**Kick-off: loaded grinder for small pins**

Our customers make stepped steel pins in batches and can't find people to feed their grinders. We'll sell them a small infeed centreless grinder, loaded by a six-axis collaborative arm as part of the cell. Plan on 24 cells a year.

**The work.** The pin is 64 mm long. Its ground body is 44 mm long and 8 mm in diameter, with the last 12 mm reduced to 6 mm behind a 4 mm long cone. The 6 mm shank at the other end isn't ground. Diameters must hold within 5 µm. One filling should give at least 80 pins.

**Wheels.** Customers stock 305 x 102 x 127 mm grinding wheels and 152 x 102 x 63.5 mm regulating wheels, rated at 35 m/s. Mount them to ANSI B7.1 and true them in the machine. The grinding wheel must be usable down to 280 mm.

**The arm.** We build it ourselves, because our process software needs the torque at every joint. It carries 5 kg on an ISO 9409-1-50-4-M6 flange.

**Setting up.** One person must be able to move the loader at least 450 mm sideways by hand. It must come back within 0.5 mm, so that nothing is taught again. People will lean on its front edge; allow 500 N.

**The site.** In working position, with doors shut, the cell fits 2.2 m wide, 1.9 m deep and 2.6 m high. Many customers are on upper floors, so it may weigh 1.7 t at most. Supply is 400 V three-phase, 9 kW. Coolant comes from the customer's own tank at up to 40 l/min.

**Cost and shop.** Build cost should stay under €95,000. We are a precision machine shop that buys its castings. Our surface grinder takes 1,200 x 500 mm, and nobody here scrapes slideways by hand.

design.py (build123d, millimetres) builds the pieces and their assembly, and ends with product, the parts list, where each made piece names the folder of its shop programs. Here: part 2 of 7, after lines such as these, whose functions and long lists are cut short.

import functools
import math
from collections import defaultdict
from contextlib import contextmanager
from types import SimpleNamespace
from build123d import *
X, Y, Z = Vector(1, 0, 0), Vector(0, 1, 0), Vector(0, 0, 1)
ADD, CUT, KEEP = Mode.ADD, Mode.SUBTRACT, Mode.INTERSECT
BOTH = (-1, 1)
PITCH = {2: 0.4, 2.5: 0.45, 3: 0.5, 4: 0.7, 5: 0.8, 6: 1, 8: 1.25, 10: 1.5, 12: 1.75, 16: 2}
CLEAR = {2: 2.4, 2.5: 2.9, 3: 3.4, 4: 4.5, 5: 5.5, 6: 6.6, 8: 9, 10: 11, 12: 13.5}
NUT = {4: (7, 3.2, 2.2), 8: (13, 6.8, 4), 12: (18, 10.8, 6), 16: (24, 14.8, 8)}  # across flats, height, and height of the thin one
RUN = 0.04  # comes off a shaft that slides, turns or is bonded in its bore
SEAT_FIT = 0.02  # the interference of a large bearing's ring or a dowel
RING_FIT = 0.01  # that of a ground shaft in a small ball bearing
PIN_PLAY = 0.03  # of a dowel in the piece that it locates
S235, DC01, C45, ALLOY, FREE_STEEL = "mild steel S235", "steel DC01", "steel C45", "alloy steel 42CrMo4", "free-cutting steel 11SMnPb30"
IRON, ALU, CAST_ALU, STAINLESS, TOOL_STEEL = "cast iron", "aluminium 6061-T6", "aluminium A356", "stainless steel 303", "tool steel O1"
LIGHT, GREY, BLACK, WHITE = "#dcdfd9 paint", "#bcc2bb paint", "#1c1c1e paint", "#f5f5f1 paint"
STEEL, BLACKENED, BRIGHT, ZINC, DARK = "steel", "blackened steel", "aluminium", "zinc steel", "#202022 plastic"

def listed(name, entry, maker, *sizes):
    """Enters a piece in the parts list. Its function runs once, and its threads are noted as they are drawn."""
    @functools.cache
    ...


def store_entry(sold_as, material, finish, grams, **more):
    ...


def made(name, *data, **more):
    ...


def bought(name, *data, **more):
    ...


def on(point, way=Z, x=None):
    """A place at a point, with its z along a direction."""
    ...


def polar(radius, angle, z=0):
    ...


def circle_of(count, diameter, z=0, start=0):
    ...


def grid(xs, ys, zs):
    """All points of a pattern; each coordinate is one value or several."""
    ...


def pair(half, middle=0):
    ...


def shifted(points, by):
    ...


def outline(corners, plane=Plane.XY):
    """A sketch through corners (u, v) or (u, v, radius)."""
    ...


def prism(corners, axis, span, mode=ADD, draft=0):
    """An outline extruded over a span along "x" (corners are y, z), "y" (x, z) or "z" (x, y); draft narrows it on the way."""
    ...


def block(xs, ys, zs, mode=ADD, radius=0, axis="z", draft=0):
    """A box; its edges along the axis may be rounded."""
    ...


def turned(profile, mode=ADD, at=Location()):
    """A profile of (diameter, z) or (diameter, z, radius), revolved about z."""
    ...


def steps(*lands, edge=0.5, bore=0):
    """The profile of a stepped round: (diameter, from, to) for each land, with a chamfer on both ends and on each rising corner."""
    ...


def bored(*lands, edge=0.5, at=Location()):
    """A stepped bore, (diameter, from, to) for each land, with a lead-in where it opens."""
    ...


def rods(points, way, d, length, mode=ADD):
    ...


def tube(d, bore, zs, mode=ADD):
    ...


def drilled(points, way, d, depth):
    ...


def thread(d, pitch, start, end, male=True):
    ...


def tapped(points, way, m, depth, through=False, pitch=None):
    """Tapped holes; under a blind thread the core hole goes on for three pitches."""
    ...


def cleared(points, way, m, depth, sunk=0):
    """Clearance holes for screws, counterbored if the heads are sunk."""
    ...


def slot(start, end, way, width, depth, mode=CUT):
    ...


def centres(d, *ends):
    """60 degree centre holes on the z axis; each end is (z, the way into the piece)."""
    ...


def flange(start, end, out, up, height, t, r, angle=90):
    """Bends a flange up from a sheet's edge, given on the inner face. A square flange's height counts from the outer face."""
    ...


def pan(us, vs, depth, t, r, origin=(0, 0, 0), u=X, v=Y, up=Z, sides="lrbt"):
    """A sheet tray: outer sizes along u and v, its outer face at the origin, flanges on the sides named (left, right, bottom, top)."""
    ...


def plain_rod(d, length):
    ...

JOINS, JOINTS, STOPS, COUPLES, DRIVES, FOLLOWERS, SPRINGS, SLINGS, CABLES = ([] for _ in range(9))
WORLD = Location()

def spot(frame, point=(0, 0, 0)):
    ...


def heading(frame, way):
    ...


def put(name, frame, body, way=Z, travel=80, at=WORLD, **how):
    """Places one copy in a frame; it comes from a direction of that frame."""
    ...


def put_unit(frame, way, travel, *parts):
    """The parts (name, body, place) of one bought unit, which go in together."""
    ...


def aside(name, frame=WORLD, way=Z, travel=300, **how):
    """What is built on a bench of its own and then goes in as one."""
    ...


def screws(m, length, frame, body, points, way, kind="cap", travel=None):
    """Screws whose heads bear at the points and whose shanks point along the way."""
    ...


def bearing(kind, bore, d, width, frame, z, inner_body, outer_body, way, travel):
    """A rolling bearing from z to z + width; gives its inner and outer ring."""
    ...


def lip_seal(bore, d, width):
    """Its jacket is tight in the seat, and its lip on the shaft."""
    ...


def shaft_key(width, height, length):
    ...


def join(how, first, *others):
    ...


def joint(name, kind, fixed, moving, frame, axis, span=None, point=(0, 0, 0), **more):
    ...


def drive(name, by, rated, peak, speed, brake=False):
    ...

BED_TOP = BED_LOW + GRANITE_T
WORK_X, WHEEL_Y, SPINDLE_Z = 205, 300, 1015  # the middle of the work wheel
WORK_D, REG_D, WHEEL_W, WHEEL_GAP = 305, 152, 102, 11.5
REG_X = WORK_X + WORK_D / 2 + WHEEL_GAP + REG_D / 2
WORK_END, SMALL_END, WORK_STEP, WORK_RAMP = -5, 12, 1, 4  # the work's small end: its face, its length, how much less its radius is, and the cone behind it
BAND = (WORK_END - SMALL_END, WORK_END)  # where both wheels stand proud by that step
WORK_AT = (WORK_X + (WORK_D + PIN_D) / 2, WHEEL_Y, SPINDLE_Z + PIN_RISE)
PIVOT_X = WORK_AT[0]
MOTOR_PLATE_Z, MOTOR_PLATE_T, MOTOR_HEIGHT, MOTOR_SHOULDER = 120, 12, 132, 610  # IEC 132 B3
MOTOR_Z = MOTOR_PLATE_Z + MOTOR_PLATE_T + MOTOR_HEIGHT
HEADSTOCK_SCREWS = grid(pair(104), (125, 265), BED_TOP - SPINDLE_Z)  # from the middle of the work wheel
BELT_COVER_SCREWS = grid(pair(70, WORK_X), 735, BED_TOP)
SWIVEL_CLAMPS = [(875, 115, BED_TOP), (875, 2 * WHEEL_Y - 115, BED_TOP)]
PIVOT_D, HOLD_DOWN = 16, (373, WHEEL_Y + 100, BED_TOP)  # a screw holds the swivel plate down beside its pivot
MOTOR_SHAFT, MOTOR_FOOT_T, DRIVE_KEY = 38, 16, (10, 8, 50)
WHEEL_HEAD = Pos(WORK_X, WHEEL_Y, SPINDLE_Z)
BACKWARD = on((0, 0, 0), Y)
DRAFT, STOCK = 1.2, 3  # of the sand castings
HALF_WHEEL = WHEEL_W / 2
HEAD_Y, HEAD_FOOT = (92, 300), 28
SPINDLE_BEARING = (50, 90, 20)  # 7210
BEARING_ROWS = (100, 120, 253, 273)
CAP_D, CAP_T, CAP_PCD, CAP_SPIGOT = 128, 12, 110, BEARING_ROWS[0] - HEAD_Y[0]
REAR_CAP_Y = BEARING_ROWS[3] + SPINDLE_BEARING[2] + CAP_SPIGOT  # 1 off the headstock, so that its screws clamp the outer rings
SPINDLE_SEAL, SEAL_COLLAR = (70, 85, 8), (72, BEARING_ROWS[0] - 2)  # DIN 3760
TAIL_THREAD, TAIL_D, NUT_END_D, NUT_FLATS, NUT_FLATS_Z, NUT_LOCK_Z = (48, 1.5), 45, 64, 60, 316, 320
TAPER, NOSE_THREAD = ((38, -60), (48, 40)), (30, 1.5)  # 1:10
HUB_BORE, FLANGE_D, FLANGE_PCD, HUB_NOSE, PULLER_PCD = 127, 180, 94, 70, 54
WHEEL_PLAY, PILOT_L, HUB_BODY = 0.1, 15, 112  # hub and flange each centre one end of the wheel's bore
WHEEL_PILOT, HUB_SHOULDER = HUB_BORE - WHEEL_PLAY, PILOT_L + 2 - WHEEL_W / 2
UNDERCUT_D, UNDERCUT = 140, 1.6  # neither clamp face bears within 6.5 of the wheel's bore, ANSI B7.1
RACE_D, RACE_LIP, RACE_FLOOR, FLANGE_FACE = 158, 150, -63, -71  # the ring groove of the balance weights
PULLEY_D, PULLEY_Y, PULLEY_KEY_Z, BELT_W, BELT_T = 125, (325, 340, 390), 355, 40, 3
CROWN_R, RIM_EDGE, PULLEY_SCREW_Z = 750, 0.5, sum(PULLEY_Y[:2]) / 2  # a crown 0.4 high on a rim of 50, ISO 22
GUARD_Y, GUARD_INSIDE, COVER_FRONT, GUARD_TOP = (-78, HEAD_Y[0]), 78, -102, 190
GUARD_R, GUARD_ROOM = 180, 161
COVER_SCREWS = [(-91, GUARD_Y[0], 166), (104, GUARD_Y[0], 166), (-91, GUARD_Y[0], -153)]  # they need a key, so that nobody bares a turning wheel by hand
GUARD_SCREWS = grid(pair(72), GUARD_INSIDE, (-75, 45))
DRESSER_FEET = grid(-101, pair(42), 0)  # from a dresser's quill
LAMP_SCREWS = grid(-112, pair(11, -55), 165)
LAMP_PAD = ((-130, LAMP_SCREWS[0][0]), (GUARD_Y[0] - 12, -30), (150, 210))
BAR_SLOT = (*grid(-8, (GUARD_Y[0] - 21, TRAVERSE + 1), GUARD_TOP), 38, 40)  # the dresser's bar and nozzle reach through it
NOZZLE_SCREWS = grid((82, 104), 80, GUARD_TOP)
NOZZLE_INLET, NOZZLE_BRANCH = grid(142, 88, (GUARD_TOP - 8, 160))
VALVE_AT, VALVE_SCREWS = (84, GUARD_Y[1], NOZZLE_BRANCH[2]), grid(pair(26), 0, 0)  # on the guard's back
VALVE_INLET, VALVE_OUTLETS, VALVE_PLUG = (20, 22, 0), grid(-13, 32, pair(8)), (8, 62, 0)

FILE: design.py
def wheel_flange_blank():
    with BuildPart() as ring:
        end = PILOT_L - HALF_WHEEL
        turned(steps((FLANGE_D, FLANGE_FACE, -HALF_WHEEL), (WHEEL_PILOT, -HALF_WHEEL, end), edge=1))
        bored((RACE_LIP, FLANGE_FACE, RACE_FLOOR), (HUB_NOSE, RACE_FLOOR, end))
        tube(RACE_D, 0, (RACE_FLOOR - 4.15, RACE_FLOOR), CUT)
    return ring.part


@made("Wheel flange", C45, STEEL)
def make_wheel_flange():
    with BuildPart() as ring:
        add(wheel_flange_blank())
        tube(UNDERCUT_D, WHEEL_PILOT, (-HALF_WHEEL - UNDERCUT, -HALF_WHEEL), CUT)
        cleared(circle_of(6, FLANGE_PCD, RACE_FLOOR), Z, 8, HUB_SHOULDER - RACE_FLOOR)
    return ring.part


@made("Balance weight", S235, ZINC)
def make_balance_weight():
    """Its toe runs under the flange's lip, and its set screw jacks it tight there."""
    with BuildPart() as weight:
        block((60, 74), pair(8), (FLANGE_FACE - 1.15, RACE_FLOOR - 0.15), radius=1)
        block((70, RACE_D / 2 - 0.6), pair(8), (RACE_FLOOR - 4.15, RACE_FLOOR - 0.15), radius=1)
        tapped([(67, 0, RACE_FLOOR - 0.15)], -Z, 5, 9, True)
    return weight.part


@made("Wheel nut", C45, BLACKENED)
def make_wheel_nut():
    with BuildPart() as nut:
        turned(steps((55, -82, RACE_FLOOR), edge=1, bore=NOSE_THREAD[0]))
        for side in BOTH:
            block((23 * side, 30 * side), pair(30), (-82, -70), CUT)
        thread(NOSE_THREAD[0], -NOSE_THREAD[1], (0, 0, -82), (0, 0, RACE_FLOOR), male=False)
    return nut.part


def band_corners(level):
    """The band's outline over a level, as (height, place along the wheel)."""
    front, rear = BAND
    return [(level, front - WORK_RAMP), (level + WORK_STEP, front), (level + WORK_STEP, rear), (level, rear + WORK_RAMP)]


def make_wheel(d, bore):
    with BuildPart() as wheel:
        turned([(bore, -HALF_WHEEL), (d, -HALF_WHEEL), *[(2 * r, z) for r, z in band_corners(d / 2)], (d, HALF_WHEEL), (bore, HALF_WHEEL)])
    return wheel.part


listed("Work wheel", store_entry("vitrified grinding wheel 305 x 102 x 127 with blotters, 35 m/s, face profiled to order", "bonded abrasive", "#a6a56f paint", 13500), make_wheel, WORK_D, HUB_BORE)


def crown_arc(radius, half):
    """The pulley's face, or a line that runs beside it, to both sides of the rim's middle."""
    middle, fall = sum(PULLEY_Y[1:]) / 2, CROWN_R - math.sqrt(CROWN_R ** 2 - half ** 2)
    return (radius - fall, middle - half), (radius, middle), (radius - fall, middle + half)


@made("Pulley", C45, BLACKENED)
def make_pulley():
    """Its crown keeps the belt on the middle of the rim."""
    with BuildPart() as pulley:
        hub, face, end = PULLEY_Y
        with BuildSketch(Plane.XZ) as rim:
            with BuildLine():
                first, _, last = arc = crown_arc(PULLEY_D / 2, (end - face) / 2 - RIM_EDGE)
                ThreePointArc(*arc)
                Polyline(last, (last[0] - RIM_EDGE, end), (0, end), (0, face), (first[0] - RIM_EDGE, face), first)
            make_face()
        revolve(rim.sketch, Axis.Z)
        turned([(0, hub), (69, hub), (70, hub + 0.5), (70, face), (0, face)])
        bored((MOTOR_SHAFT, hub, end))
        block((0, MOTOR_SHAFT / 2 + 3.3), pair(DRIVE_KEY[0] / 2), (hub, end), CUT)  # DIN 6885
        tapped([(0, 35, PULLEY_SCREW_Z)], -Y, 8, 18, True)
    return pulley.part


@bought("Drive belt", "endless flat belt 40 x 3, inside length 1895", "rubber", "black rubber", 260)
def make_drive_belt():
    """It lies on both crowns."""
    with BuildPart() as belt:
        span = SPINDLE_Z - MOTOR_Z
        for end in (WORLD, Pos(0, span) * Rot(0, 0, 180)):
            with BuildSketch(Plane(end * Location(Plane.XZ))) as section:
                with BuildLine():
                    inner, outer = (crown_arc(PULLEY_D / 2 + t, BELT_W / 2) for t in (0, BELT_T))
                    ThreePointArc(*inner)
                    ThreePointArc(*outer)
                    Line(inner[0], outer[0])
                    Line(inner[2], outer[2])
                make_face()
            revolve(section.sketch, Axis(end.position, -Z), 180)
            extrude(section.sketch, span, dir=heading(end, Y))
    return belt.part


@made("Belt cover", DC01, LIGHT)
def make_belt_cover():
    with BuildPart() as cover:
        rear, low = 716, BED_TOP + 4
        front, top = WHEEL_Y + HEAD_Y[1] + 1, 1135
        pan(pair(90, WORK_X), (low, top - 4), rear - front, 2, 2, (0, rear, 0), X, Z, -Y, "lr")
        flange(*grid(pair(85.5, WORK_X), rear - 2, top - 4), Z, -Y, rear - front - 4, 2, 2)
        flange(*grid(pair(85.5, WORK_X), front + 4, top - 2), -Y, -Z, 54, 2, 2)  # it keeps fingers from the pulley
        flange(*grid(pair(84, WORK_X), rear, low), -Z, Y, 34, 2, 2)
        cleared(BELT_COVER_SCREWS, Z, 6, 2)
    return cover.part


def guard_corners(radius, top, low=-177):
    """Round about the wheel on the left, with an ear for each of the cover's screws."""
    side, lean = -115, math.radians(42)
    apex = -radius / math.cos(lean)
    meet = (side - apex) / math.tan(lean)
    return [(100, low, 14), (100, 0, 60), (111, 60, 60), (111, 128, 20), (128, 146, 20), (128, top, 24), (side, top, 22), (side, meet, 16), (apex, 0, radius), (side, -meet, 16), (side, low, 22)]


def guard_body():
    with BuildPart() as guard:
        front, band = GUARD_Y[0] - STOCK, GUARD_Y[0] + 45
        prism(guard_corners(GUARD_R - 5, GUARD_TOP + STOCK + 2.5), "y", (front, GUARD_Y[1] + STOCK), draft=DRAFT)
        with BuildPart():  # the band round the front edge
            turned([(0, front), (2 * GUARD_R, front), (2 * GUARD_R - 2, band), (2 * GUARD_R - 24, band + 12), (0, band + 12)], at=BACKWARD)
            block((-200, -100), (front, band + 12), pair(160), KEEP, axis="y")
    return guard.part


def guard_core():
    """The wheel's room and its mouth, with prints at the front, the side and the spindle's hole."""
    with BuildPart() as core:
        front, rear = GUARD_Y[0] - STOCK, GUARD_Y[1] + 25
        turned([(0, front - 25), (2 * GUARD_ROOM - 4, front - 25), (2 * GUARD_ROOM, front), (2 * GUARD_ROOM - 7, GUARD_INSIDE, 4), (CAP_D - 6, GUARD_INSIDE), (CAP_D - 9, rear), (0, rear)], at=BACKWARD)
        for end in (front - 25, GUARD_INSIDE):
            block((60, 170), (front, end), (-142, 132), radius=12, axis="y", draft=DRAFT)
    return core.part


@made("Wheel guard", IRON, LIGHT)
def make_wheel_guard():
    with BuildPart() as guard:
        add(guard_body())
        add(guard_core(), mode=CUT)
        block(pair(200), GUARD_Y, (-200, GUARD_TOP), KEEP)
        block(*LAMP_PAD, CUT, 9, "x")
        drilled([(0, GUARD_INSIDE, 0)], Y, CAP_D + 2, 20)
        slot(*BAR_SLOT[:2], -Z, *BAR_SLOT[2:])
        drilled([(10, 0, -190)], Z, 25, 40)  # coolant runs out into the bed's channel
        cleared(GUARD_SCREWS, Y, 10, 20)
        tapped(COVER_SCREWS, Y, 10, 24)
        tapped(shifted(DRESSER_FEET, (0, 0, GUARD_TOP)), -Z, 8, 16)
        tapped(NOZZLE_SCREWS, -Z, 5, 10)
        tapped(shifted(VALVE_SCREWS, VALVE_AT), -Y, 5, 10)
        tapped(LAMP_SCREWS, X, 6, 12)
    return guard.part


PLATE_CORNERS = [(46, -99, 14), (46, 114, 14), (-74, 114, 14), (-198, 3, 135), (-96, -99, 14)]

COVER_HOLE = (-51, COVER_FRONT, -165)
TOOLING_HOLES = grid((-90, 30), COVER_FRONT, (-70, 80))  # they hold it on the mill, and the warning plate hides them


def cover_body():
    with BuildPart() as cover:
        rear = GUARD_Y[0] + STOCK
        prism(guard_corners(GUARD_R, GUARD_TOP - 0.5), "y", (rear, COVER_FRONT), draft=2)
        fillet(cover.faces().sort_by(Axis.Y)[0].edges(), 7)
        prism(PLATE_CORNERS, "y", (COVER_FRONT, COVER_FRONT + 2), CUT, 5)
    return cover.part


def cover_core():
    """The room for the wheel's nut, and its print."""
    with BuildPart() as core:
        rear = GUARD_Y[0] + STOCK
        for end in (rear + 20, COVER_FRONT + 12):
            prism([(84, -125, 20), (84, 125, 20), (-85, 125, 20), (-205, 0, 142), (-85, -125, 20)], "y", (rear, end), draft=5)
        fillet(core.faces().sort_by(Axis.Y)[0].edges(), 4)
    return core.part


@made("Wheel cover", IRON, LIGHT)
def make_wheel_cover():
    with BuildPart() as cover:
        add(cover_body())
        add(cover_core(), mode=CUT)
        block(pair(200), (GUARD_Y[0], 0), pair(200), CUT)
        cleared(COVER_SCREWS, -Y, 10, 30)
        cleared(TOOLING_HOLES, Y, 6, 14)
        drilled([COVER_HOLE], Y, 5, 30)
    return cover.part


@made("Warning plate", "aluminium 5052-H32", "#f3cc08 paint")
def make_warning_plate():
    with BuildPart() as plate:
        with BuildSketch() as face:
            offset(outline(PLATE_CORNERS), -1)
        extrude(Plane.XZ.offset(-COVER_FRONT - 2) * face.sketch, 1.5, dir=-Y)
    return plate.part


LAMP_SHELF, LAMP_T, LAMP_FOOT, OILER_AT = 188, 6, (-178, -68), (-152, 118)


@made("Lamp bracket", S235, BLACK)
def make_lamp_bracket():
    with BuildPart() as bracket:
        wall, t = LAMP_SCREWS[0][0], LAMP_T
        root, span = wall - 2 * t, (-76, -34)
        prism([(-130, -92, 4), (-130, span[0] - 6), (root, span[0]), (root, span[1]), (-130, span[1] + 6), (-130, 170, 8), (-202, 170, 8), (-202, -92, 8)], "z", (LAMP_SHELF - t, LAMP_SHELF))
        flange(*grid(root, span, LAMP_SHELF - t), X, -Z, 35, t, t)
        cleared(LAMP_SCREWS, -X, 6, t)
        cleared([(*LAMP_FOOT, LAMP_SHELF)], -Z, 8, t)
        tapped(grid(OILER_AT[0], pair(38, OILER_AT[1]), LAMP_SHELF), -Z, 5, t, True)
    return bracket.part


LAMP = "gooseneck machine lamp 24 V 10 W"
LAMP_HEAD = on((416, 0, 306), (-0.24, 0, -0.97))


@bought("Lamp neck", LAMP, "steel with a plastic sleeve", "#232325 plastic", 900)
def make_lamp_neck():
    """From its foot, in the plane in which it is bent."""
    with BuildPart() as neck:
        with BuildLine(Plane.XZ) as path:
            Spline((0, 40), (-7, 192), (10, 298), (58, 355), (122, 376), (225, 361), (335, 333), tangents=((0, 1), (1, -0.27)))
        with BuildSketch(Plane.XY.offset(40)):
            Circle(9.5)
        sweep(path=path.line)
        turned([(0, 0), (44, 0), (44, 8), (36, 12), (32, 45), (0, 45)])
        rods([(347, -13, 330)], Y, 34, 26)
        rods([(347, 0, 330)], (1, 0, -0.2), 14, 48)
        turned([(0, -52), (62, -52), (74, -46), (76, 14), (0, 14)], at=LAMP_HEAD)
        tapped([(0, 0, 0)], Z, 8, 14)
    return neck.part


@bought("Lamp hood", LAMP, "aluminium", BRIGHT, 120)
def make_lamp_hood():
    with BuildPart() as hood:
        turned([(0, 14), (78, 14), (78, 58), (70, 58), (66, 50), (0, 50)], at=LAMP_HEAD)
    return hood.part


OILER = "mist lubricator with filter and solenoid valve 24 V"


@bought("Oiler", OILER, "plastic", "#77775f plastic", 600)
def make_oiler():
    with BuildPart() as oiler:
        block(pair(20), pair(46), (0, 3), radius=4)
        block(pair(22), pair(28), (3, 82), radius=8)
        rods([(-4, 0, 82)], Z, 30, 8)
        cleared(grid(0, pair(38), 0), Z, 5, 3)
    return oiler.part


@bought("Oiler valve", OILER, "aluminium", BRIGHT, 350)
def make_oiler_valve():
    with BuildPart() as valve:
        block((12, 22), pair(14), (82, 200))
        turned([(0, 100), (22, 100), (36, 114), (36, 146), (24, 150), (24, 188), (0, 188)], at=Pos(36, 0, 0))
        rods([(-8, 0, 210)], X, 14, 70)
        rods([(26, -14, 210)], Y, 36, 28)
        drilled([(26, -14, 210)], Y, 30, 2)  # the gauge's face
        turned(steps((40, 142, 147)), at=Pos(36, 0, 0))  # the bowl's ring
    return valve.part


@bought("Coolant nozzle", "flat coolant nozzle 96 wide on a bracket, G3/8, with a side port for a tube of 8", "stainless steel", STEEL, 380)
def make_coolant_nozzle():
    with BuildPart() as nozzle:
        block((72, 150), (72, 88), (GUARD_TOP, GUARD_TOP + 4))
        block((134, 150), (-20, 88), (150, GUARD_TOP))
        prism([(134, 150), (150, 150), (152, 88), (148, 88)], "y", pair(48))
        cleared(NOZZLE_SCREWS, Z, 5, 4)
        drilled([NOZZLE_INLET], -Y, 10, 100)
        drilled([NOZZLE_BRANCH], -Y, 6, 100)
        drilled([(NOZZLE_INLET[0], 0, NOZZLE_INLET[2])], -Z, 10, 42)
        prism([(138, 146), (146, 146), (150.5, 88), (149.5, 88)], "y", pair(46), CUT)
    return nozzle.part


@bought("Coolant valve", "2/2 solenoid valve 24 V 8 W, orifice 4, on a manifold with push-in ports: one of 8, two of 6", "brass and plastic", DARK, 260)
def make_coolant_valve():
    """Opens the way to both diamonds while the dressers run."""
    with BuildPart() as valve:
        block(pair(32), (0, 4), pair(10), radius=3, axis="y")
        block(pair(VALVE_INLET[0]), (0, VALVE_OUTLETS[0][1]), pair(15), radius=2, axis="y")
        block(pair(12, VALVE_PLUG[0]), (VALVE_OUTLETS[0][1], VALVE_PLUG[1]), pair(14), radius=4, axis="y")
        drilled([VALVE_INLET], -X, 8, 36)
        drilled(VALVE_OUTLETS, -Y, 6, 14)
        drilled(shifted(VALVE_OUTLETS[:1], (0, -10, -2)), Z, 4, 20)
        cleared(VALVE_SCREWS, Y, 5, 4)
    return valve.part


def put_wheel_head(motor):
    line = WHEEL_HEAD * BACKWARD
    rows = lambda z: bearing("angular contact spindle bearing 7210 P4", *SPINDLE_BEARING, line, z, "work spindle", "frame", Z, 420 - z)
    with aside("work spindle", WHEEL_HEAD, Z, 20):
        put("Headstock", WHEEL_HEAD, "frame")
        with aside("spindle cartridge", line, -Z, 310):
            spindle = put("Work spindle", line, "work spindle")
            rings = [rows(z) for z in BEARING_ROWS[:2]]
            put("Inner spacer", line, "work spindle", Z, 260)
            put("Outer spacer", line, "frame", Z, 260)
            rings += [rows(z) for z in BEARING_ROWS[2:]]
            put("Spindle nut", line, "work spindle", Z, 110)
            screws(5, 8, line, "work spindle", [(0, TAIL_D / 2 + 8, NUT_LOCK_Z)], -Y, "set")
        for cap in (line * Pos(0, 0, HEAD_Y[0]), line * on((0, 0, REAR_CAP_Y), -Z)):
            seat = put("Spindle cap", cap, "frame", -Z, 200)
            screws(6, 16, cap, "frame", circle_of(4, CAP_PCD, 6.5 - CAP_T), Z)
            join("press", seat, put(lip_seal(*SPINDLE_SEAL), cap, "frame", -Z, 180, Pos(0, 0, -CAP_T)))
    screws(12, 50, WHEEL_HEAD, "frame", shifted(HEADSTOCK_SCREWS, (0, 0, HEAD_FOOT - 2)), -Z)

    pulleys = []
    for frame, body in ((line, "work spindle"), (line * Pos(0, SPINDLE_Z - MOTOR_Z, 0), "motor shaft")):
        put(shaft_key(*DRIVE_KEY), frame, body, X, 12, on((MOTOR_SHAFT / 2 - 5, 0, PULLEY_KEY_Z), X, Z))
        pulleys.append(put("Pulley", frame, body, Z, 80))
        screws(8, 16, frame, body, [(0, MOTOR_SHAFT / 2 + 16, PULLEY_SCREW_Z)], -Y, "set", 70)
    belt = put("Drive belt", line, "frame", None, in_place="threaded")  # endless: it is let down the slot and slipped over both pulleys
    put("Belt cover", WORLD, "frame", Z, 320)
    screws(6, 12, WORLD, "frame", shifted(BELT_COVER_SCREWS, (0, 0, 2)), -Z, "button")

    put("Wheel guard", WHEEL_HEAD, "frame", None, path=[[0, -190, 0], [0, 0, 400]])
    screws(10, 30, WHEEL_HEAD, "frame", GUARD_SCREWS, Y)
    with aside("wheel set", line, -Z, 200):
        hub = put("Wheel hub", line, "work spindle")
        put("Work wheel", line, "work spindle", -Z, 120)
        put("Wheel flange", line, "work spindle", -Z, 25)
        screws(8, 50, line, "work spindle", circle_of(6, FLANGE_PCD, RACE_FLOOR), Z)
        for angle in (30, 150, 270):
            place = line * Rot(0, 0, angle)
            put("Balance weight", place, "work spindle", None, path=[heading(place, (-5, 0, 0)), heading(place, (0, 0, -15))])
            screws(5, 8, place, "work spindle", [(67, 0, RACE_FLOOR - 8)], Z, "set")
    put("Wheel nut", line, "work spindle", -Z, 30)
    with aside("wheel cover", WHEEL_HEAD, -Y, 30):
        join("glue", put("Wheel cover", WHEEL_HEAD, "frame"), put("Warning plate", WHEEL_HEAD, "frame", -Y, 5))
    screws(10, 45, WHEEL_HEAD, "frame", [(x, COVER_FRONT, z) for x, _, z in COVER_SCREWS], Y)
    put("Coolant nozzle", WHEEL_HEAD, "frame", Z, 120)
    screws(5, 12, WHEEL_HEAD, "frame", shifted(NOZZLE_SCREWS, (0, 0, 4)), -Z)
    put("Coolant valve", WHEEL_HEAD * Pos(*VALVE_AT), "frame", Y, 20)
    screws(5, 12, WHEEL_HEAD * Pos(*VALVE_AT), "frame", shifted(VALVE_SCREWS, (0, 4, 0)), -Y)

    joint("work spindle", "hinge", "frame", "work spindle", line, Z, point=(0, 0, sum(HEAD_Y) / 2))
    joint("spindle motor", "hinge", "frame", "motor shaft", Pos(WORK_X, MOTOR_SHOULDER, MOTOR_Z), Y)
    COUPLES.append({"follows": "spindle motor", "drive": "work spindle", "between": pulleys, "belt": belt})
    drive("work spindle", motor, 26, 52, 12000)  # 5.5 kW at 2000 rpm, which is 32 m/s at the rim


def put_lamp():
    with aside("lamp", WHEEL_HEAD, -X, 60):
        put("Lamp bracket", WHEEL_HEAD, "frame")
        foot = WHEEL_HEAD * Pos(*LAMP_FOOT, LAMP_SHELF)
        put_unit(foot, Z, 20, ("Lamp neck", "frame", WORLD), ("Lamp hood", "frame", WORLD))
        screws(8, 16, foot, "frame", [(0, 0, -LAMP_T)], Z)
        oiler = WHEEL_HEAD * Pos(*OILER_AT, LAMP_SHELF)
        put_unit(oiler, Z, 20, ("Oiler", "frame", WORLD), ("Oiler valve", "frame", WORLD))
        screws(5, 8, oiler, "frame", grid(0, pair(38), 3), -Z)
    screws(6, 16, WHEEL_HEAD, "frame", shifted(LAMP_SCREWS, (-LAMP_T, 0, 0)), X)


# ================================================================ Infeed: swivel plate, work rest, ram and regulating head
# Plate, rest, bed and ram are measured in x as the machine is, and in y from the wheels' middle.

INFEED = Pos(0, WHEEL_Y, 0)
SWIVEL_T, SWIVEL_X, SWIVEL_HALF, SWIVEL = 24, (314, 950), 112, 2
SWIVEL_TOP = BED_TOP + SWIVEL_T
RAM_X, RAM_HALF, RAM_LOW, RAM_TOP = (560, 725), 47, 884, 1000
RAM_RANGE = (-4.5, 122.5)  # with new wheels; the controller lets the ram up to 20 further in as they wear
NOSE_X, NOSE_HALF, NOSE_Z = 590, 70, (958, 1078)
WAY_Z, WAY_W, WAY_H = 897, 15, 15  # crossed roller ways
WING_HALF = RAM_HALF + WAY_W + 0.5
CHANNEL_HALF = WING_HALF + WAY_W + 0.5
WAY_SHOULDER, SHOULDER_TOP = WING_HALF - WAY_W, WAY_Z + WAY_H - 1  # each moving way lies against one, which takes the rollers' side thrust
FIXED_WAY_X, MOVING_WAY_X = (555, 855), (562, 722)
FIXED_WAY_SCREWS, MOVING_WAY_SCREWS = (603, 671, 739, 807), (602, 652, 702)
RAM_BED_X, RAM_BED_HALF, WALL_LOW, WALL_HIGH, END_WALL = (505, 910), 107, 926, 990, 880
WAY_CHANNEL, LOW_WALLS = ((480, 868), pair(CHANNEL_HALF), (WAY_Z, WALL_HIGH)), ((480, 758), pair(120), (WALL_LOW, WALL_HIGH))
RAM_BED_SCREWS = grid((560, 860), pair(90), SWIVEL_TOP)
SCREW_Z, SCREW_D, SCREW_LEAD = 938, 20, 5
THRUST_D, THRUST_LENGTH, THRUST_PCD, THRUST_SINK = 96, 92, 78, 54
SERVO_PCD, SERVO_SHAFT = 70, 30  # 60 frame, shaft 14 x 30
THRUST_BEARING = (15, 35, 22)
REST_X, REST_TOP, JAW_X, JAW_HALF, JAW_TOP, JAW_BEVEL = (328, 410), 900, (350, 386), 45, 956, 4
BLADE_T, BLADE_LOW, BLADE_SLOT, BLADE_HALF, BLADE_H, BLADE_LAND, BLADE_ANGLE = 5.5, 935, 9, 56, 73, 0.2, 25
BLADE_X, SLOT_FLOOR = PIVOT_X - 3, BLADE_LOW - 6  # its face toward the work wheel; the work lies 1 from the crest
TIP_H, BLADE_SLOPE = 7.9, math.radians(BLADE_ANGLE)
STEP_TIP_H = TIP_H + WORK_STEP * (1 / math.cos(BLADE_SLOPE) - math.tan(BLADE_SLOPE))  # it carries the work's small end
RELIEF_Y, RELIEF_Z, RELIEF_R = (BAND[0] - WORK_RAMP - 2, BAND[1] + WORK_RAMP + 2), 50, 5  # both faces of the blade step back from the wheels' bands
RELIEFS = [((x, x + WORK_STEP), RELIEF_Y, (RELIEF_Z, BLADE_H + 2 * RELIEF_R)) for x in (0, BLADE_T - WORK_STEP)]
FOOT_BEVEL = 4.5  # at 45 degrees
REST_SETTING, NUT_RECESS = (-15, 1.5), 13  # the rest follows the wheel's wear on two pins in slots
REST_RANGE = (WORK_X + WORK_D / 2 - BLADE_X, REST_SETTING[1])  # with a new wheel
REST_HALF, POST_Y = 88, (65, 87)
REST_SCREWS = grid(376, pair(58), REST_TOP)  # a key reaches them from above, beside the wheels
GUIDE_PINS, GUIDE_D, GUIDE_DEPTH = grid((345, 395), -25, SWIVEL_TOP), 8, 7
rest_slots = lambda points, z, spare=0: [grid((x + REST_SETTING[0] - spare, x + REST_SETTING[1] + spare), y, z) for x, y, _ in points]
REST_SLOTS, NUT_SLOTS, GUIDE_SLOTS = rest_slots(REST_SCREWS, BED_TOP), rest_slots(REST_SCREWS, BED_TOP, 3), rest_slots(GUIDE_PINS, SWIVEL_TOP)
HEIGHT_SCREWS, HEIGHT_SCREW_L, CONE_TIP = grid(JAW_X[1], pair(30), BLADE_LOW), 25, 2  # a turn lifts the work 1.25 over the wheels' centres, from 3 down to 2 up
REST_HOLES = [(396, -REST_HALF, 894), (399, -REST_HALF, 868), (402, -REST_HALF, 879)]
REST_RECESS = ((352, 389), (-REST_HALF, 4 - REST_HALF), (882, REST_TOP + 5))
DIAL_Y, DIAL_Z, DIAL_PITCH, EAR_END, DIAL_BLOCK_X, DIAL_JOURNAL = -102, 880, 1, 340, (353, 375), 10
DIAL_LINE = on((0, DIAL_Y, DIAL_Z), X)  # its z is the machine's x
DIAL_SCREWS = grid(pair(6, sum(DIAL_BLOCK_X) / 2), DIAL_Y, BED_TOP)
TICKS, TICK = 20, (1.5, 0.3)  # on each dial, a tick for each 0.05 of feed
DIAL_END, DIAL_RADII = DIAL_BLOCK_X[1] + 10, (7.5, 10)
PLATE_TOOLING = grid((530, 740), pair(40), BED_TOP)  # they hold it on the mill
PRELOAD_SCREWS = grid(FIXED_WAY_SCREWS, RAM_BED_HALF, WAY_Z + WAY_H / 2)  # they press the rear way in
BED_EARTH = (600, 92, WALL_LOW)
BLADE_SCREWS = grid(JAW_X[1], pair(30), 947)
POST_SCREWS = grid((338, 374), sum(POST_Y) / 2, REST_TOP)
SHIELD_SCREWS = grid((430, 485), -103, SWIVEL_TOP)
SCALE_SCREWS, READER_SCREWS, HOME_AT = grid((590, 712), RAM_HALF, 937), grid((675, 693), 92, WALL_LOW), (640, 89, WALL_LOW)
SWITCH_SCREWS, SWITCH_H, SWITCH_GRIP = grid(pair(7), 0, 0), 16, 8  # the heads are sunk, as the tilted head passes over them
HOME_SCREWS = shifted(SWITCH_SCREWS, HOME_AT)
TILT, TILT_SCREWS = 2, grid(RAM_X[0], pair(59), pair(38, SPINDLE_Z))
TILT_SLOTS = [[spot(Pos(x, 0, SPINDLE_Z) * Rot(turn, 0, 0), (0, y, z - SPINDLE_Z)) for turn in pair(TILT - 0.35)] for x, y, z in TILT_SCREWS]
CLAMP_RADIUS = math.hypot(SWIVEL_CLAMPS[0][0] - PIVOT_X, SWIVEL_CLAMPS[0][1] - WHEEL_Y)
CLAMP_ANGLE = math.degrees(math.atan2(SWIVEL_CLAMPS[1][1] - WHEEL_Y, SWIVEL_CLAMPS[1][0] - PIVOT_X))
SWIVEL_SLOT_W = 16
SWIVEL_SLOTS = [shifted([polar(CLAMP_RADIUS, side * CLAMP_ANGLE + turn) for turn in pair(0.9 * SWIVEL)], (PIVOT_X, 0, BED_TOP)) for side in BOTH]
SWIVEL_JACK_Z, SWIVEL_JACK_THREAD = SWIVEL_TOP - 10, (20, 43)  # from a clamp's stud
SWIVEL_JACKS = [on((x, y - WHEEL_Y, SWIVEL_JACK_Z), polar(side, side * CLAMP_ANGLE + 90), Z) for (x, y, _), side in zip(SWIVEL_CLAMPS, BOTH)]  # they set the taper
HOLD_DOWN_SLOT = [spot(Pos(PIVOT_X, 0, 0) * Rot(0, 0, turn), Vector(HOLD_DOWN) - Vector(PIVOT_X, WHEEL_Y)) for turn in pair(SWIVEL)]
TILT_JACKS, TILT_JACK_TIP = grid(578, pair(59), NOSE_Z[1]), TILT_SCREWS[1][2] + 5  # they bear on the upper tilt screws
WAY_COVER_T, WAY_COVER_Z, WAY_COVER_FRONT, WAY_COVER_LIP = 1.5, WAY_Z + WAY_H + 1, 420, 10  # the lip passes over the rest's base as the wheels wear
WAY_COVER_SCREWS, PLUG_COLLAR, PLUG_END = grid(RAM_X[0], pair(31), SCREW_Z), (28, 3), 531
BED_HOLES = {6: (530, -RAM_BED_HALF, 917), 10: (546, -RAM_BED_HALF, 917)}
SCREW_LINE = on((0, 0, SCREW_Z), X)  # its z is the machine's x
on_line = lambda points: [spot(SCREW_LINE, p) for p in points]
nut_points = lambda z: [polar(23.5, a, z) for a in (45, 135, 225, 315)]


@made("Swivel plate", S235, "#8f8d80 paint")
def make_swivel_plate():
    with BuildPart() as plate:
        lug = [(800, SWIVEL_HALF, 15), (823, 211, 20), (898, 238, 20), (SWIVEL_X[1], SWIVEL_HALF, 20)]
        nose = [(350, SWIVEL_HALF, 10), (340, REST_HALF, 10), (SWIVEL_X[0], REST_HALF, 6), (SWIVEL_X[0], -SWIVEL_HALF, 6)]  # it clears the headstock's foot
        prism([*nose, *[(x, -y, r) for x, y, r in lug], *lug[::-1]], "z", (BED_TOP, SWIVEL_TOP))
        for ends in SWIVEL_SLOTS:  # their ends stop the swivel
            slot(*ends, Z, SWIVEL_SLOT_W, SWIVEL_T)
        drilled([(PIVOT_X, 0, BED_TOP)], Z, PIVOT_D + PIN_PLAY, SWIVEL_T)
        cleared(shifted(RAM_BED_SCREWS, (0, 0, -SWIVEL_T)), Z, 10, SWIVEL_T, 11)
        for ends, recess in zip(REST_SLOTS, NUT_SLOTS):
            slot(*ends, Z, CLEAR[8], SWIVEL_T)
            slot(*recess, Z, NUT[8][0] + 0.3, NUT_RECESS)  # it keeps the nut from turning
        for ends in GUIDE_SLOTS:
            slot(*ends, -Z, GUIDE_D + RUN, GUIDE_DEPTH + 1)
        slot(*HOLD_DOWN_SLOT, Z, CLEAR[10], SWIVEL_T)
        for jack in SWIVEL_JACKS:
            tapped([spot(jack, (0, 0, SWIVEL_JACK_THREAD[1]))], -Plane(jack).z_dir, 10, SWIVEL_JACK_THREAD[1] - SWIVEL_JACK_THREAD[0], True)
        cleared(DIAL_SCREWS, Z, 5, SWIVEL_T, 6)
        cleared(PLATE_TOOLING, Z, 8, SWIVEL_T)
        tapped(SHIELD_SCREWS, -Z, 5, 10)
    return plate.part

@made("Swivel clamp", C45, "#55565a paint")
def make_swivel_clamp():
    with BuildPart() as knob:
        turned([(0, -48), (10, -48), (12, -47), (12, -20), (9.6, -20), (9.6, -16), (12, -16), (12, 0), (50, 0), (50, 8), (60, 8), (60, 14), (56, 14), (56, 18), (62, 18), (62, 30), (58, 32), (0, 32)])
        drilled([(0, -31, 24)], Y, 6.5, 62)  # for a tommy bar
        thread(12, 1.75, (0, 0, -48), (0, 0, -20))
    return knob.part


@made("Work rest", IRON, LIGHT)
def make_work_rest():
    with BuildPart() as rest:
        (left, right), ear = REST_X, DIAL_Y - 10
        prism([(left, ear, 5), (EAR_END, ear, 5), (EAR_END, -REST_HALF, 9), (right, -REST_HALF, 5), (right, REST_HALF, 5), (left, REST_HALF, 5)], "z", (SWIVEL_TOP, REST_TOP))
        block(JAW_X, pair(JAW_HALF), (REST_TOP, JAW_TOP), radius=2)
        prism([(JAW_X[0], JAW_TOP - JAW_BEVEL), (JAW_X[0] + JAW_BEVEL, JAW_TOP), (JAW_X[0], JAW_TOP)], "y", pair(JAW_HALF), CUT)  # toward the work wheel
        block((BLADE_X, BLADE_X + BLADE_SLOT), pair(JAW_HALF), (SLOT_FLOOR, JAW_TOP), CUT)
        block(*REST_RECESS, CUT, 5, "y")
        cleared(REST_SCREWS, -Z, 8, REST_TOP - SWIVEL_TOP, 9)
        tapped(BLADE_SCREWS, -X, 6, JAW_X[1] - BLADE_X - BLADE_SLOT, True)
        tapped(HEIGHT_SCREWS, -X, 8, JAW_X[1] - BLADE_X - BLADE_SLOT, True)
        tapped(POST_SCREWS + [(x, -y, z) for x, y, z in POST_SCREWS], -Z, 6, 13)
        tapped([(left, DIAL_Y, DIAL_Z)], X, 8, EAR_END - left, True, DIAL_PITCH)
        tapped(REST_HOLES, Y, 5, 8)
        drilled(GUIDE_PINS, Z, GUIDE_D - SEAT_FIT, 23 - GUIDE_DEPTH)  # reamed past the pins' ends
    return rest.part


def blade_blank():
    with BuildPart() as blank:
        block((0, BLADE_T), pair(BLADE_HALF), (0, BLADE_H))
    return blank.part


@made("Blade", C45, STEEL)
def make_blade():
    """Its bevelled foot rides on the cones of the height screws."""
    with BuildPart() as blade:
        add(blade_blank())
        for relief in RELIEFS:
            block(*relief, CUT, RELIEF_R, "x")
        chamfer(blade.edges().filter_by(Axis.Y).group_by(Axis.Z)[0].sort_by(Axis.X)[-1], FOOT_BEVEL)
    return blade.part


def make_carbide(t, height, span):
    with BuildPart() as tip:
        prism([(0, 0), (t, 0), (t, height - (t - BLADE_LAND) * math.tan(BLADE_SLOPE)), (BLADE_LAND, height), (0, height)], "y", span)
    return tip.part


listed("Blade tip", store_entry("carbide wear strip 33 x 8 x 5.5, K20, ground to 25 degrees", "tungsten carbide", "#55565a steel", 18), make_carbide, BLADE_T, TIP_H, (-BLADE_HALF, RELIEF_Y[0]))
listed("Step tip", store_entry("carbide wear strip 12 x 9 x 3.5, K20, ground to 25 degrees", "tungsten carbide", "#55565a steel", 5), make_carbide, BLADE_T - 2 * WORK_STEP, STEP_TIP_H, BAND)


@bought("Height screw", "set screw with cone point ISO 4027 M8 x 25", "steel", BLACKENED, 7)
def make_height_screw():
    """From its tip."""
    with BuildPart() as screw:
        cone = (8 - CONE_TIP) / 2
        turned([(0, 0), (CONE_TIP, 0), (8, cone), (8, HEIGHT_SCREW_L), (0, HEIGHT_SCREW_L)])
        with BuildSketch(Plane.XY.offset(HEIGHT_SCREW_L)):
            RegularPolygon(2, 6, major_radius=False)
        extrude(amount=-5, mode=CUT)
        thread(8, PITCH[8], (0, 0, cone), (0, 0, HEIGHT_SCREW_L))
    return screw.part


@made("Dial block", IRON, LIGHT)
def make_dial_block():
    with BuildPart() as holder:
        block(DIAL_BLOCK_X, pair(10, DIAL_Y), (SWIVEL_TOP, DIAL_Z + 12))
        drilled([(DIAL_BLOCK_X[0], DIAL_Y, DIAL_Z)], X, DIAL_JOURNAL, DIAL_BLOCK_X[1] - DIAL_BLOCK_X[0])
        tapped(shifted(DIAL_SCREWS, (0, 0, SWIVEL_T)), Z, 5, 9)
    return holder.part


@made("Rest screw", STAINLESS, STEEL)
def make_rest_screw():
    """Moves the rest 1 for each turn of its dial."""
    with BuildPart() as screw:
        tip, (left, right) = REST_X[0] + REST_SETTING[0], DIAL_BLOCK_X
        turned(steps((8, tip, left), (6.4, left, left + 2), (DIAL_JOURNAL - RUN, left + 2, right), (24, right, DIAL_END)))
        centres(2.5, (tip, 1))
        for ends in zip(*[circle_of(TICKS, 2 * r, DIAL_END) for r in DIAL_RADII]):
            slot(*ends, -Z, *TICK)
        thread(8, DIAL_PITCH, (0, 0, tip), (0, 0, left))
    return screw.part


@made("Guide post", ALU, LIGHT)
def make_guide_post():
    with BuildPart() as post:
        foot = REST_TOP + 14
        prism([(REST_X[0], REST_TOP), (382, REST_TOP), (382, foot), (365, foot, 4), (363, 990, 4), (330, 990, 4), (REST_X[0], foot)], "y", POST_Y)
        cleared(POST_SCREWS[1:], Z, 6, 14)
        cleared(shifted(POST_SCREWS[:1], (0, 0, 90)), -Z, 6, 90, 76)
    return post.part


STOP_Z, STOP_M, STOP_ROD = WORK_AT[2], 4, 110  # the work's small end runs against the rod


@made("End stop post", ALU, LIGHT)
def make_end_stop_post():
    with BuildPart() as post:
        prism([(REST_X[0], REST_TOP), (382, REST_TOP), (382, REST_TOP + 14), (365, REST_TOP + 14, 4), (365, 975, 20), (367, 995, 20), (367, STOP_Z + 10, 4), (346, STOP_Z + 10, 4), (346, REST_TOP + 14, 4), (REST_X[0], REST_TOP + 14)], "y", POST_Y)
        cleared(POST_SCREWS, Z, 6, 14)
        drilled([(PIVOT_X, POST_Y[0], STOP_Z)], Y, CLEAR[STOP_M], 14)
        tapped([(PIVOT_X, POST_Y[1], STOP_Z)], -Y, STOP_M, 10, True)
    return post.part


@made("Way shield", "stainless steel 304", "#4a4d52 paint")
def make_way_shield():
    with BuildPart() as shield:
        t, r, span, foot, lean, rise = 1.5, 3, (416, 503), -94, 82, 58
        block(span, (-111, foot), (SWIVEL_TOP, SWIVEL_TOP + t))
        flange(*grid(span, foot, SWIVEL_TOP + t), Y, Z, rise + r + t, t, r, lean)
        along, outward = Vector(0, *polar(1, lean)[:2]), Vector(0, *polar(1, lean - 90)[:2])
        crest = Vector(0, foot, SWIVEL_TOP + t + r) + outward * (r + t) + along * rise
        flange(crest + X * span[0], crest + X * span[1], along, outward, 160, t, r, lean)
        cleared(SHIELD_SCREWS, Z, 5, t)
    return shield.part


@made("Way cover", "stainless steel 304", STEEL)
def make_way_cover():
    """Rides with the ram just over both ways, which are packed with grease; its tongue runs under the shield, and ends in a drip lip."""
    with BuildPart() as cover:
        t, r, (front, rear), half, gap = WAY_COVER_T, WAY_COVER_T, RAM_X, CHANNEL_HALF - 0.5, RAM_HALF + 0.5
        lip, root = WAY_COVER_FRONT + r + t, front - r - t
        side = [(lip, half), (rear, half), (rear, gap), (root, gap)]
        prism(side + [(x, -y) for x, y in side[::-1]], "z", (WAY_COVER_Z, WAY_COVER_Z + t))
        flange(*grid(lip, pair(half), WAY_COVER_Z), -X, -Z, WAY_COVER_LIP, t, r)
        flange(*grid(root, pair(RAM_HALF - 3), WAY_COVER_Z + t), X, Z, 40.5, t, r)
        drilled([(front, 0, SCREW_Z)], -X, 24, t)
        cleared(WAY_COVER_SCREWS, -X, 4, t)
    return cover.part


@made("Ram plug", "acetal (POM)", DARK)
def make_ram_plug():
    """Shuts the ram's bore; the screw's end runs into it when the ram is back."""
    with BuildPart() as plug:
        face, (collar, width) = RAM_X[0], PLUG_COLLAR
        turned(steps((23.4, PLUG_END, face), (collar - 0.2, face, face + width), edge=0.3))
        drilled([(0, 0, face + width)], -Z, SCREW_D + 0.5, face + width - PLUG_END - 2)
    return plug.part


def ram_bed_casting():
    with BuildPart() as bed:
        low, (left, right) = SWIVEL_TOP - STOCK, RAM_BED_X
        block((left, right + STOCK + 2.5), pair(RAM_BED_HALF), (low, WALL_HIGH), radius=8, draft=DRAFT)
        prism([(left - 10, WALL_LOW + STOCK), (762, WALL_LOW + STOCK, 15), (816, WALL_HIGH, 0), (816, WALL_HIGH + 5), (left - 10, WALL_HIGH + 5)], "y", pair(120), CUT)
        block((left - 20, END_WALL), pair(CHANNEL_HALF - 2), (WALL_HIGH, WAY_Z + STOCK), CUT, 12, draft=DRAFT)
        block((left - 20, END_WALL - 3), pair(WING_HALF + 3), (WAY_Z + STOCK, RAM_LOW - 5), CUT, 12, draft=2)
    return bed.part


@made("Ram bed", IRON, LIGHT)
def make_ram_bed():
    with BuildPart() as bed:
        add(ram_bed_casting())
        block((400, RAM_BED_X[1]), pair(120), (SWIVEL_TOP, 1000), KEEP)
        block(*WAY_CHANNEL, CUT, 11)
        block(*LOW_WALLS, CUT)
        drilled(on_line([(0, 0, RAM_BED_X[1])]), -X, 25, 40)
        tapped(on_line(circle_of(4, THRUST_PCD, RAM_BED_X[1])), -X, 6, 14)
        tapped(RAM_BED_SCREWS, Z, 10, 20)
        tapped(grid(FIXED_WAY_SCREWS, pair(CHANNEL_HALF - 6), WAY_Z), -Z, 5, 12)
        tapped(READER_SCREWS + HOME_SCREWS, -Z, 4, 9)
        tapped([BED_EARTH], -Z, 5, 9)
        tapped(PRELOAD_SCREWS, -Y, 8, RAM_BED_HALF - CHANNEL_HALF, True)
        for m, point in BED_HOLES.items():
            tapped([point], Y, m, 14)
    return bed.part


@made("Ram", IRON, "#3b3c3f paint")
def make_ram():
    with BuildPart() as ram:
        front, rear = RAM_X
        prism([(front, RAM_LOW), (rear, RAM_LOW), (rear, RAM_TOP, 6), (NOSE_X, RAM_TOP, 11), (NOSE_X, NOSE_Z[1], 4), (front, NOSE_Z[1])], "y", pair(RAM_HALF))
        prism([(front, NOSE_Z[0]), (NOSE_X, NOSE_Z[0], 4), (NOSE_X, NOSE_Z[1], 4), (front, NOSE_Z[1])], "y", pair(NOSE_HALF))
        block(RAM_X, pair(WING_HALF), (RAM_LOW, WAY_Z))
        block(RAM_X, pair(WAY_SHOULDER), (WAY_Z, SHOULDER_TOP))
        drilled(on_line([(0, 0, front)]), X, 24, rear - front)
        drilled(on_line([(0, 0, rear)]), -X, 36, 43)
        drilled([(front, 0, SPINDLE_Z)], X, PIVOT_D - SEAT_FIT, 18)
        for ends in TILT_SLOTS:  # their ends stop the head's tilt
            slot(*ends, X, CLEAR[10], NOSE_X - front)
        tapped(on_line(nut_points(rear)), -X, 6, 14)
        tapped(grid(MOVING_WAY_SCREWS, pair(RAM_HALF + 6.5), WAY_Z), -Z, 5, WAY_Z - RAM_LOW, True)
        tapped(SCALE_SCREWS, -Y, 4, 12)
        tapped(TILT_JACKS, -Z, 6, 22, True)
        tapped(WAY_COVER_SCREWS, X, 4, 9)
        drilled(on_line([(0, 0, front)]), X, *PLUG_COLLAR)
    return ram.part


WAYS = "crossed roller way set 6 x 300 and 160, with run-ins and an overrunning cage of 226, preloaded"


@bought("Fixed way", WAYS, "bearing steel", STEEL, 480)
def make_fixed_way():
    """y = 0 is the plane of the rollers."""
    with BuildPart() as way:
        prism([(0.25, 0), (WAY_W + 0.25, 0), (WAY_W + 0.25, WAY_H), (0.25, WAY_H), (0.25, 10.5), (3.25, 7.5), (0.25, 4.5)], "x", pair((FIXED_WAY_X[1] - FIXED_WAY_X[0]) / 2))
        cleared([(x - sum(FIXED_WAY_X) / 2, WAY_W - 5.75, WAY_H) for x in FIXED_WAY_SCREWS], -Z, 5, WAY_H, 5.2)
    return way.part


@bought("Moving way", WAYS, "bearing steel", STEEL, 290)
def make_moving_way():
    """With its cage of rollers."""
    with BuildPart() as way:
        prism([(-0.25, 0), (-WAY_W - 0.25, 0), (-WAY_W - 0.25, WAY_H), (-0.25, WAY_H), (-0.25, 10.9), (3.15, 7.5), (-0.25, 4.1)], "x", pair((MOVING_WAY_X[1] - MOVING_WAY_X[0]) / 2))
        cleared([(x - MOVING_WAY_SCREWS[1], 5.75 - WAY_W, WAY_H) for x in MOVING_WAY_SCREWS], -Z, 5, WAY_H, 5.2)
    return way.part


INFEED_SCREW = "ground ball screw and preloaded nut 20 x 5"
THRUST_SEAT = RAM_BED_X[1] + 8
SERVO_FACE = RAM_BED_X[1] + THRUST_LENGTH
SCREW_END = SERVO_FACE - SERVO_SHAFT - 4
KEY_HOLE = on(polar(THRUST_D / 2, 45, SCREW_END - 8), polar(1, 45))  # for the key of the coupling's clamp
listed("Hole plug", store_entry("soft sealing plug for a hole of 10", "rubber NBR", "black rubber", 1), plain_rod, 11.4, 8)


@bought("Infeed screw", INFEED_SCREW, "steel", STEEL, 640)
def make_infeed_screw():
    with BuildPart() as screw:
        end = THRUST_SEAT + THRUST_BEARING[2]
        turned(steps((SCREW_D, 657, THRUST_SEAT), (THRUST_BEARING[0], THRUST_SEAT, end + 13), (12, end + 13, SCREW_END)))
        thread(15, 1, (0, 0, end + 13), (0, 0, end - 1))
    return screw.part


@bought("Infeed nut", INFEED_SCREW, "steel", STEEL, 330)
def make_infeed_nut():
    with BuildPart() as nut:
        turned(steps((36, RAM_X[1] - 41, RAM_X[1]), (58, RAM_X[1], RAM_X[1] + 10), bore=SCREW_D + 0.2))
        cleared(nut_points(RAM_X[1]), Z, 6, 10)
    return nut.part


@made("Thrust housing", ALU, "#1c1c1e anodised")
def make_thrust_housing():
    with BuildPart() as housing:
        face, seat_end = RAM_BED_X[1], THRUST_SEAT + THRUST_BEARING[2]
        turned([(0, face), (THRUST_D - 2, face), (THRUST_D, face + 1), (THRUST_D, SERVO_FACE - 8), (THRUST_D - 12, SERVO_FACE), (0, SERVO_FACE)])
        bored((30, face, THRUST_SEAT), (THRUST_BEARING[1], THRUST_SEAT, seat_end), (50, seat_end, SERVO_FACE))
        cleared(circle_of(4, THRUST_PCD, SERVO_FACE), -Z, 6, THRUST_LENGTH, THRUST_SINK)
        tapped(circle_of(4, SERVO_PCD, SERVO_FACE, 45), -Z, 5, 12)
        tapped(circle_of(3, 42.5, seat_end), -Z, 3, 8)
        drilled([KEY_HOLE.position], -Plane(KEY_HOLE).z_dir, 10, 26)
    return housing.part


@made("Thrust ring", FREE_STEEL, BLACKENED)
def make_thrust_ring():
    with BuildPart() as ring:
        turned(steps((49.5, 0, 5), bore=30))
        cleared(circle_of(3, 42.5), Z, 3, 5)
    return ring.part


@bought("Bellows coupling", "bellows coupling 30 x 32, bores 12 and 14, clamp hubs, 5 N m", "aluminium and steel", BRIGHT, 45)
def make_bellows_coupling():
    with BuildPart() as coupling:
        turned(steps((30, 0, 10), (26, 10, 22), (30, 22, 32)))
        bored((12, 0, 14), (14, 14, 32), edge=0)
    return coupling.part


INFEED_SERVO = "servo motor 60, 400 W, 1.3 N m, 3000 rpm, with absolute encoder"


@bought("Infeed servo", INFEED_SERVO, "aluminium and steel", BRIGHT, 1200)
def make_infeed_servo():
    with BuildPart() as servo:
        block(pair(31), pair(31), (0, 8), radius=5)
        rods([(0, 0, -3)], Z, 50, 3)
        turned([(0, 8), *[p for z in range(8, 80, 12) for p in ((60, z), (60, z + 9), (57, z + 9), (57, z + 12))], (58, 80), (58, 108), (0, 108)])
        block(pair(14), (26, 35), (56, 104))
        drilled([(0, 0, -3)], Z, 14.6, 23)
        cleared(circle_of(4, SERVO_PCD, 0, 45), Z, 5, 8)
    return servo.part


@bought("Infeed servo shaft", INFEED_SERVO, "steel", STEEL, 45)
def make_infeed_servo_shaft():
    with BuildPart() as shaft:
        turned(steps((14, -SERVO_SHAFT, 19.5)))
    return shaft.part


def bellows_side(x, inset):
    """Half of a fold: a skirt on the way, a shoulder, and a hump over the ball screw."""
    half, top = CHANNEL_HALF - (2 if x < 857 else 14) - inset, (1005 if x < 780 else 985) - inset
    return [(half, WAY_COVER_Z), (half, 968 - inset), (45 - inset, 968 - inset), (45 - inset, top)]


@bought("Ram bellows", "way cover bellows 152 x 92, sewn coated fabric, with end wall", "fabric", "#2c2c2f plastic", 160)
def make_ram_bellows():
    """Covers the ball screw and both ways behind the ram."""
    whole = lambda side: side + [(-y, z) for y, z in side[::-1]]
    with BuildPart() as bellows:
        start, folds, wall = RAM_X[1], 20, 1.5
        places = [start + wall + k * (END_WALL - 1 - start - wall) / (2 * folds) for k in range(2 * folds + 1)]
        loft([outline(whole(bellows_side(x, 5 * (k % 2))) + whole(bellows_side(x, 5 * (k % 2) + wall))[::-1], Plane.YZ.offset(x)) for k, x in enumerate(places)], ruled=True)
        prism(whole(bellows_side(start, 0)) + whole([(33, WAY_COVER_Z), (33, 972)])[::-1], "x", (start, start + wall))
    return bellows.part


SCALE = "sealed glass scale, 150 mm, 9 nm steps, absolute"


@bought("Glass scale", SCALE, "aluminium and glass", BRIGHT, 160)
def make_glass_scale():
    with BuildPart() as scale_bar:
        block((542, 724), (RAM_HALF, RAM_HALF + 14), (928, 946))
        cleared(shifted(SCALE_SCREWS, (0, 14, 0)), -Y, 4, 14, 4.5)
    return scale_bar.part


@bought("Read head", SCALE, "aluminium", BLACKENED, 60)
def make_read_head():
    with BuildPart() as head:
        block((668, 700), (RAM_HALF + 14.5, 100), (WALL_LOW, WALL_LOW + 16))
        cleared(READER_SCREWS, Z, 4, 16)
    return head.part


@bought("Earth screw", "earth screw M5 with toothed washer and ring terminal", "brass", "copper", 5)
def make_earth_screw():
    with BuildPart() as screw:
        turned(steps((5, -7, 0), (11, 0, 2), (8.5, 2, 7)))
        thread(5, PITCH[5], (0, 0, -7), (0, 0, 0))
    return screw.part


@bought("Proximity switch", "inductive proximity switch, block 24 x 20, range 5 mm, 24 V", "plastic", "#d9741a plastic", 25)
def make_proximity_switch():
    with BuildPart() as switch:
        block(pair(12), (-27, 8), (0, SWITCH_H))
        cleared(shifted(SWITCH_SCREWS, (0, 0, SWITCH_H)), -Z, 4, SWITCH_H, SWITCH_H - SWITCH_GRIP)
    return switch.part


# The regulating head is measured from the middle of its wheel.
REG_HEAD = Pos(REG_X, WHEEL_Y, SPINDLE_Z)
REG_HALF, REG_POCKET, REG_BACK = 105, 72, RAM_X[0] - REG_X
REG_TOP = GUARD_TOP - (WORK_D - REG_D) / 2
REG_BEARING, REG_ROW = (35, 62, 14), 83  # 7007
REG_BORE, REG_FLANGE, REG_HUB_HALF, REG_COLLAR, REG_TAIL = 63.5, 84, 70, 44, 24
REG_UNDERCUT_D = 70  # neither clamp face bears within 3 of the wheel's bore
REG_CAP_PCD, REG_CAP_FACE, GEAR_SCREW_HALF = 71, -114, 36
REG_SEAT, REG_LIP, REG_SEAL_W = REG_BEARING[1] + RING_FIT, (54, REG_POCKET + 2.5), 8  # the standing rings slide in their seats
WAVE_SPRING, WAVE_ROOM = (61, 53, 0.7), 3  # outside, bore, strip
NIPPLE_AT, REG_PLUG_AT = (41, 0, -109.5), (76, -REG_HALF, -45)
HEAD_SHIELD_T, HEAD_SHIELD_SCREWS = 3, grid(100, -REG_HALF, (-20, 55))
reg_cap_points = lambda z: circle_of(3, REG_CAP_PCD, z, 90)


def reg_body():
    with BuildPart() as body:
        right, top = REG_BACK + STOCK + 2, REG_TOP + STOCK + 2
        for side in BOTH:
            prism([(-26, -85, 8), (right, -58, 6), (right, top, 6), (47, top, 6), (44, 92, 4), (-57, 90, 8), (-47, 0, 30), (-46, -41, 20)], "y", (0, side * (REG_HALF + STOCK)), draft=DRAFT)
    return body.part


def reg_core():
    with BuildPart() as core:
        for side in BOTH:
            prism([(-110, -125, 10), (82, -125, 10), (82, 97, 25), (30, 97), (16, 125, 10), (-110, 125, 10)], "y", (0, side * REG_POCKET), draft=DRAFT)
    return core.part


@made("Regulating housing", IRON, "#a9aaa0 paint")
def make_regulating_housing():
    with BuildPart() as housing:
        add(reg_body())
        add(reg_core(), mode=CUT)
        block((-100, REG_BACK), pair(REG_HALF), (-100, REG_TOP), KEEP)
        lip, shoulder = REG_LIP
        bored((REG_SEAT, -REG_HALF, -shoulder), (lip, -shoulder, shoulder), (REG_SEAT, shoulder, REG_HALF), at=BACKWARD)
        tapped([REG_PLUG_AT], Y, 14, 15, pitch=1.5)
        tapped(HEAD_SHIELD_SCREWS, Y, 5, 10)
        drilled([(REG_BACK, 0, 0)], -X, PIVOT_D + PIN_PLAY, 19)
        tapped(shifted(TILT_SCREWS, (-REG_X, 0, -SPINDLE_Z)), -X, 10, 20)
        tapped([(-x, y, REG_TOP) for x, y, _ in DRESSER_FEET], -Z, 8, 16)
        tapped([spot(BACKWARD, p) for p in reg_cap_points(-REG_HALF)], Y, 4, 10)
        tapped(grid(pair(GEAR_SCREW_HALF), REG_HALF, pair(GEAR_SCREW_HALF)), -Y, 6, 14)
    return housing.part
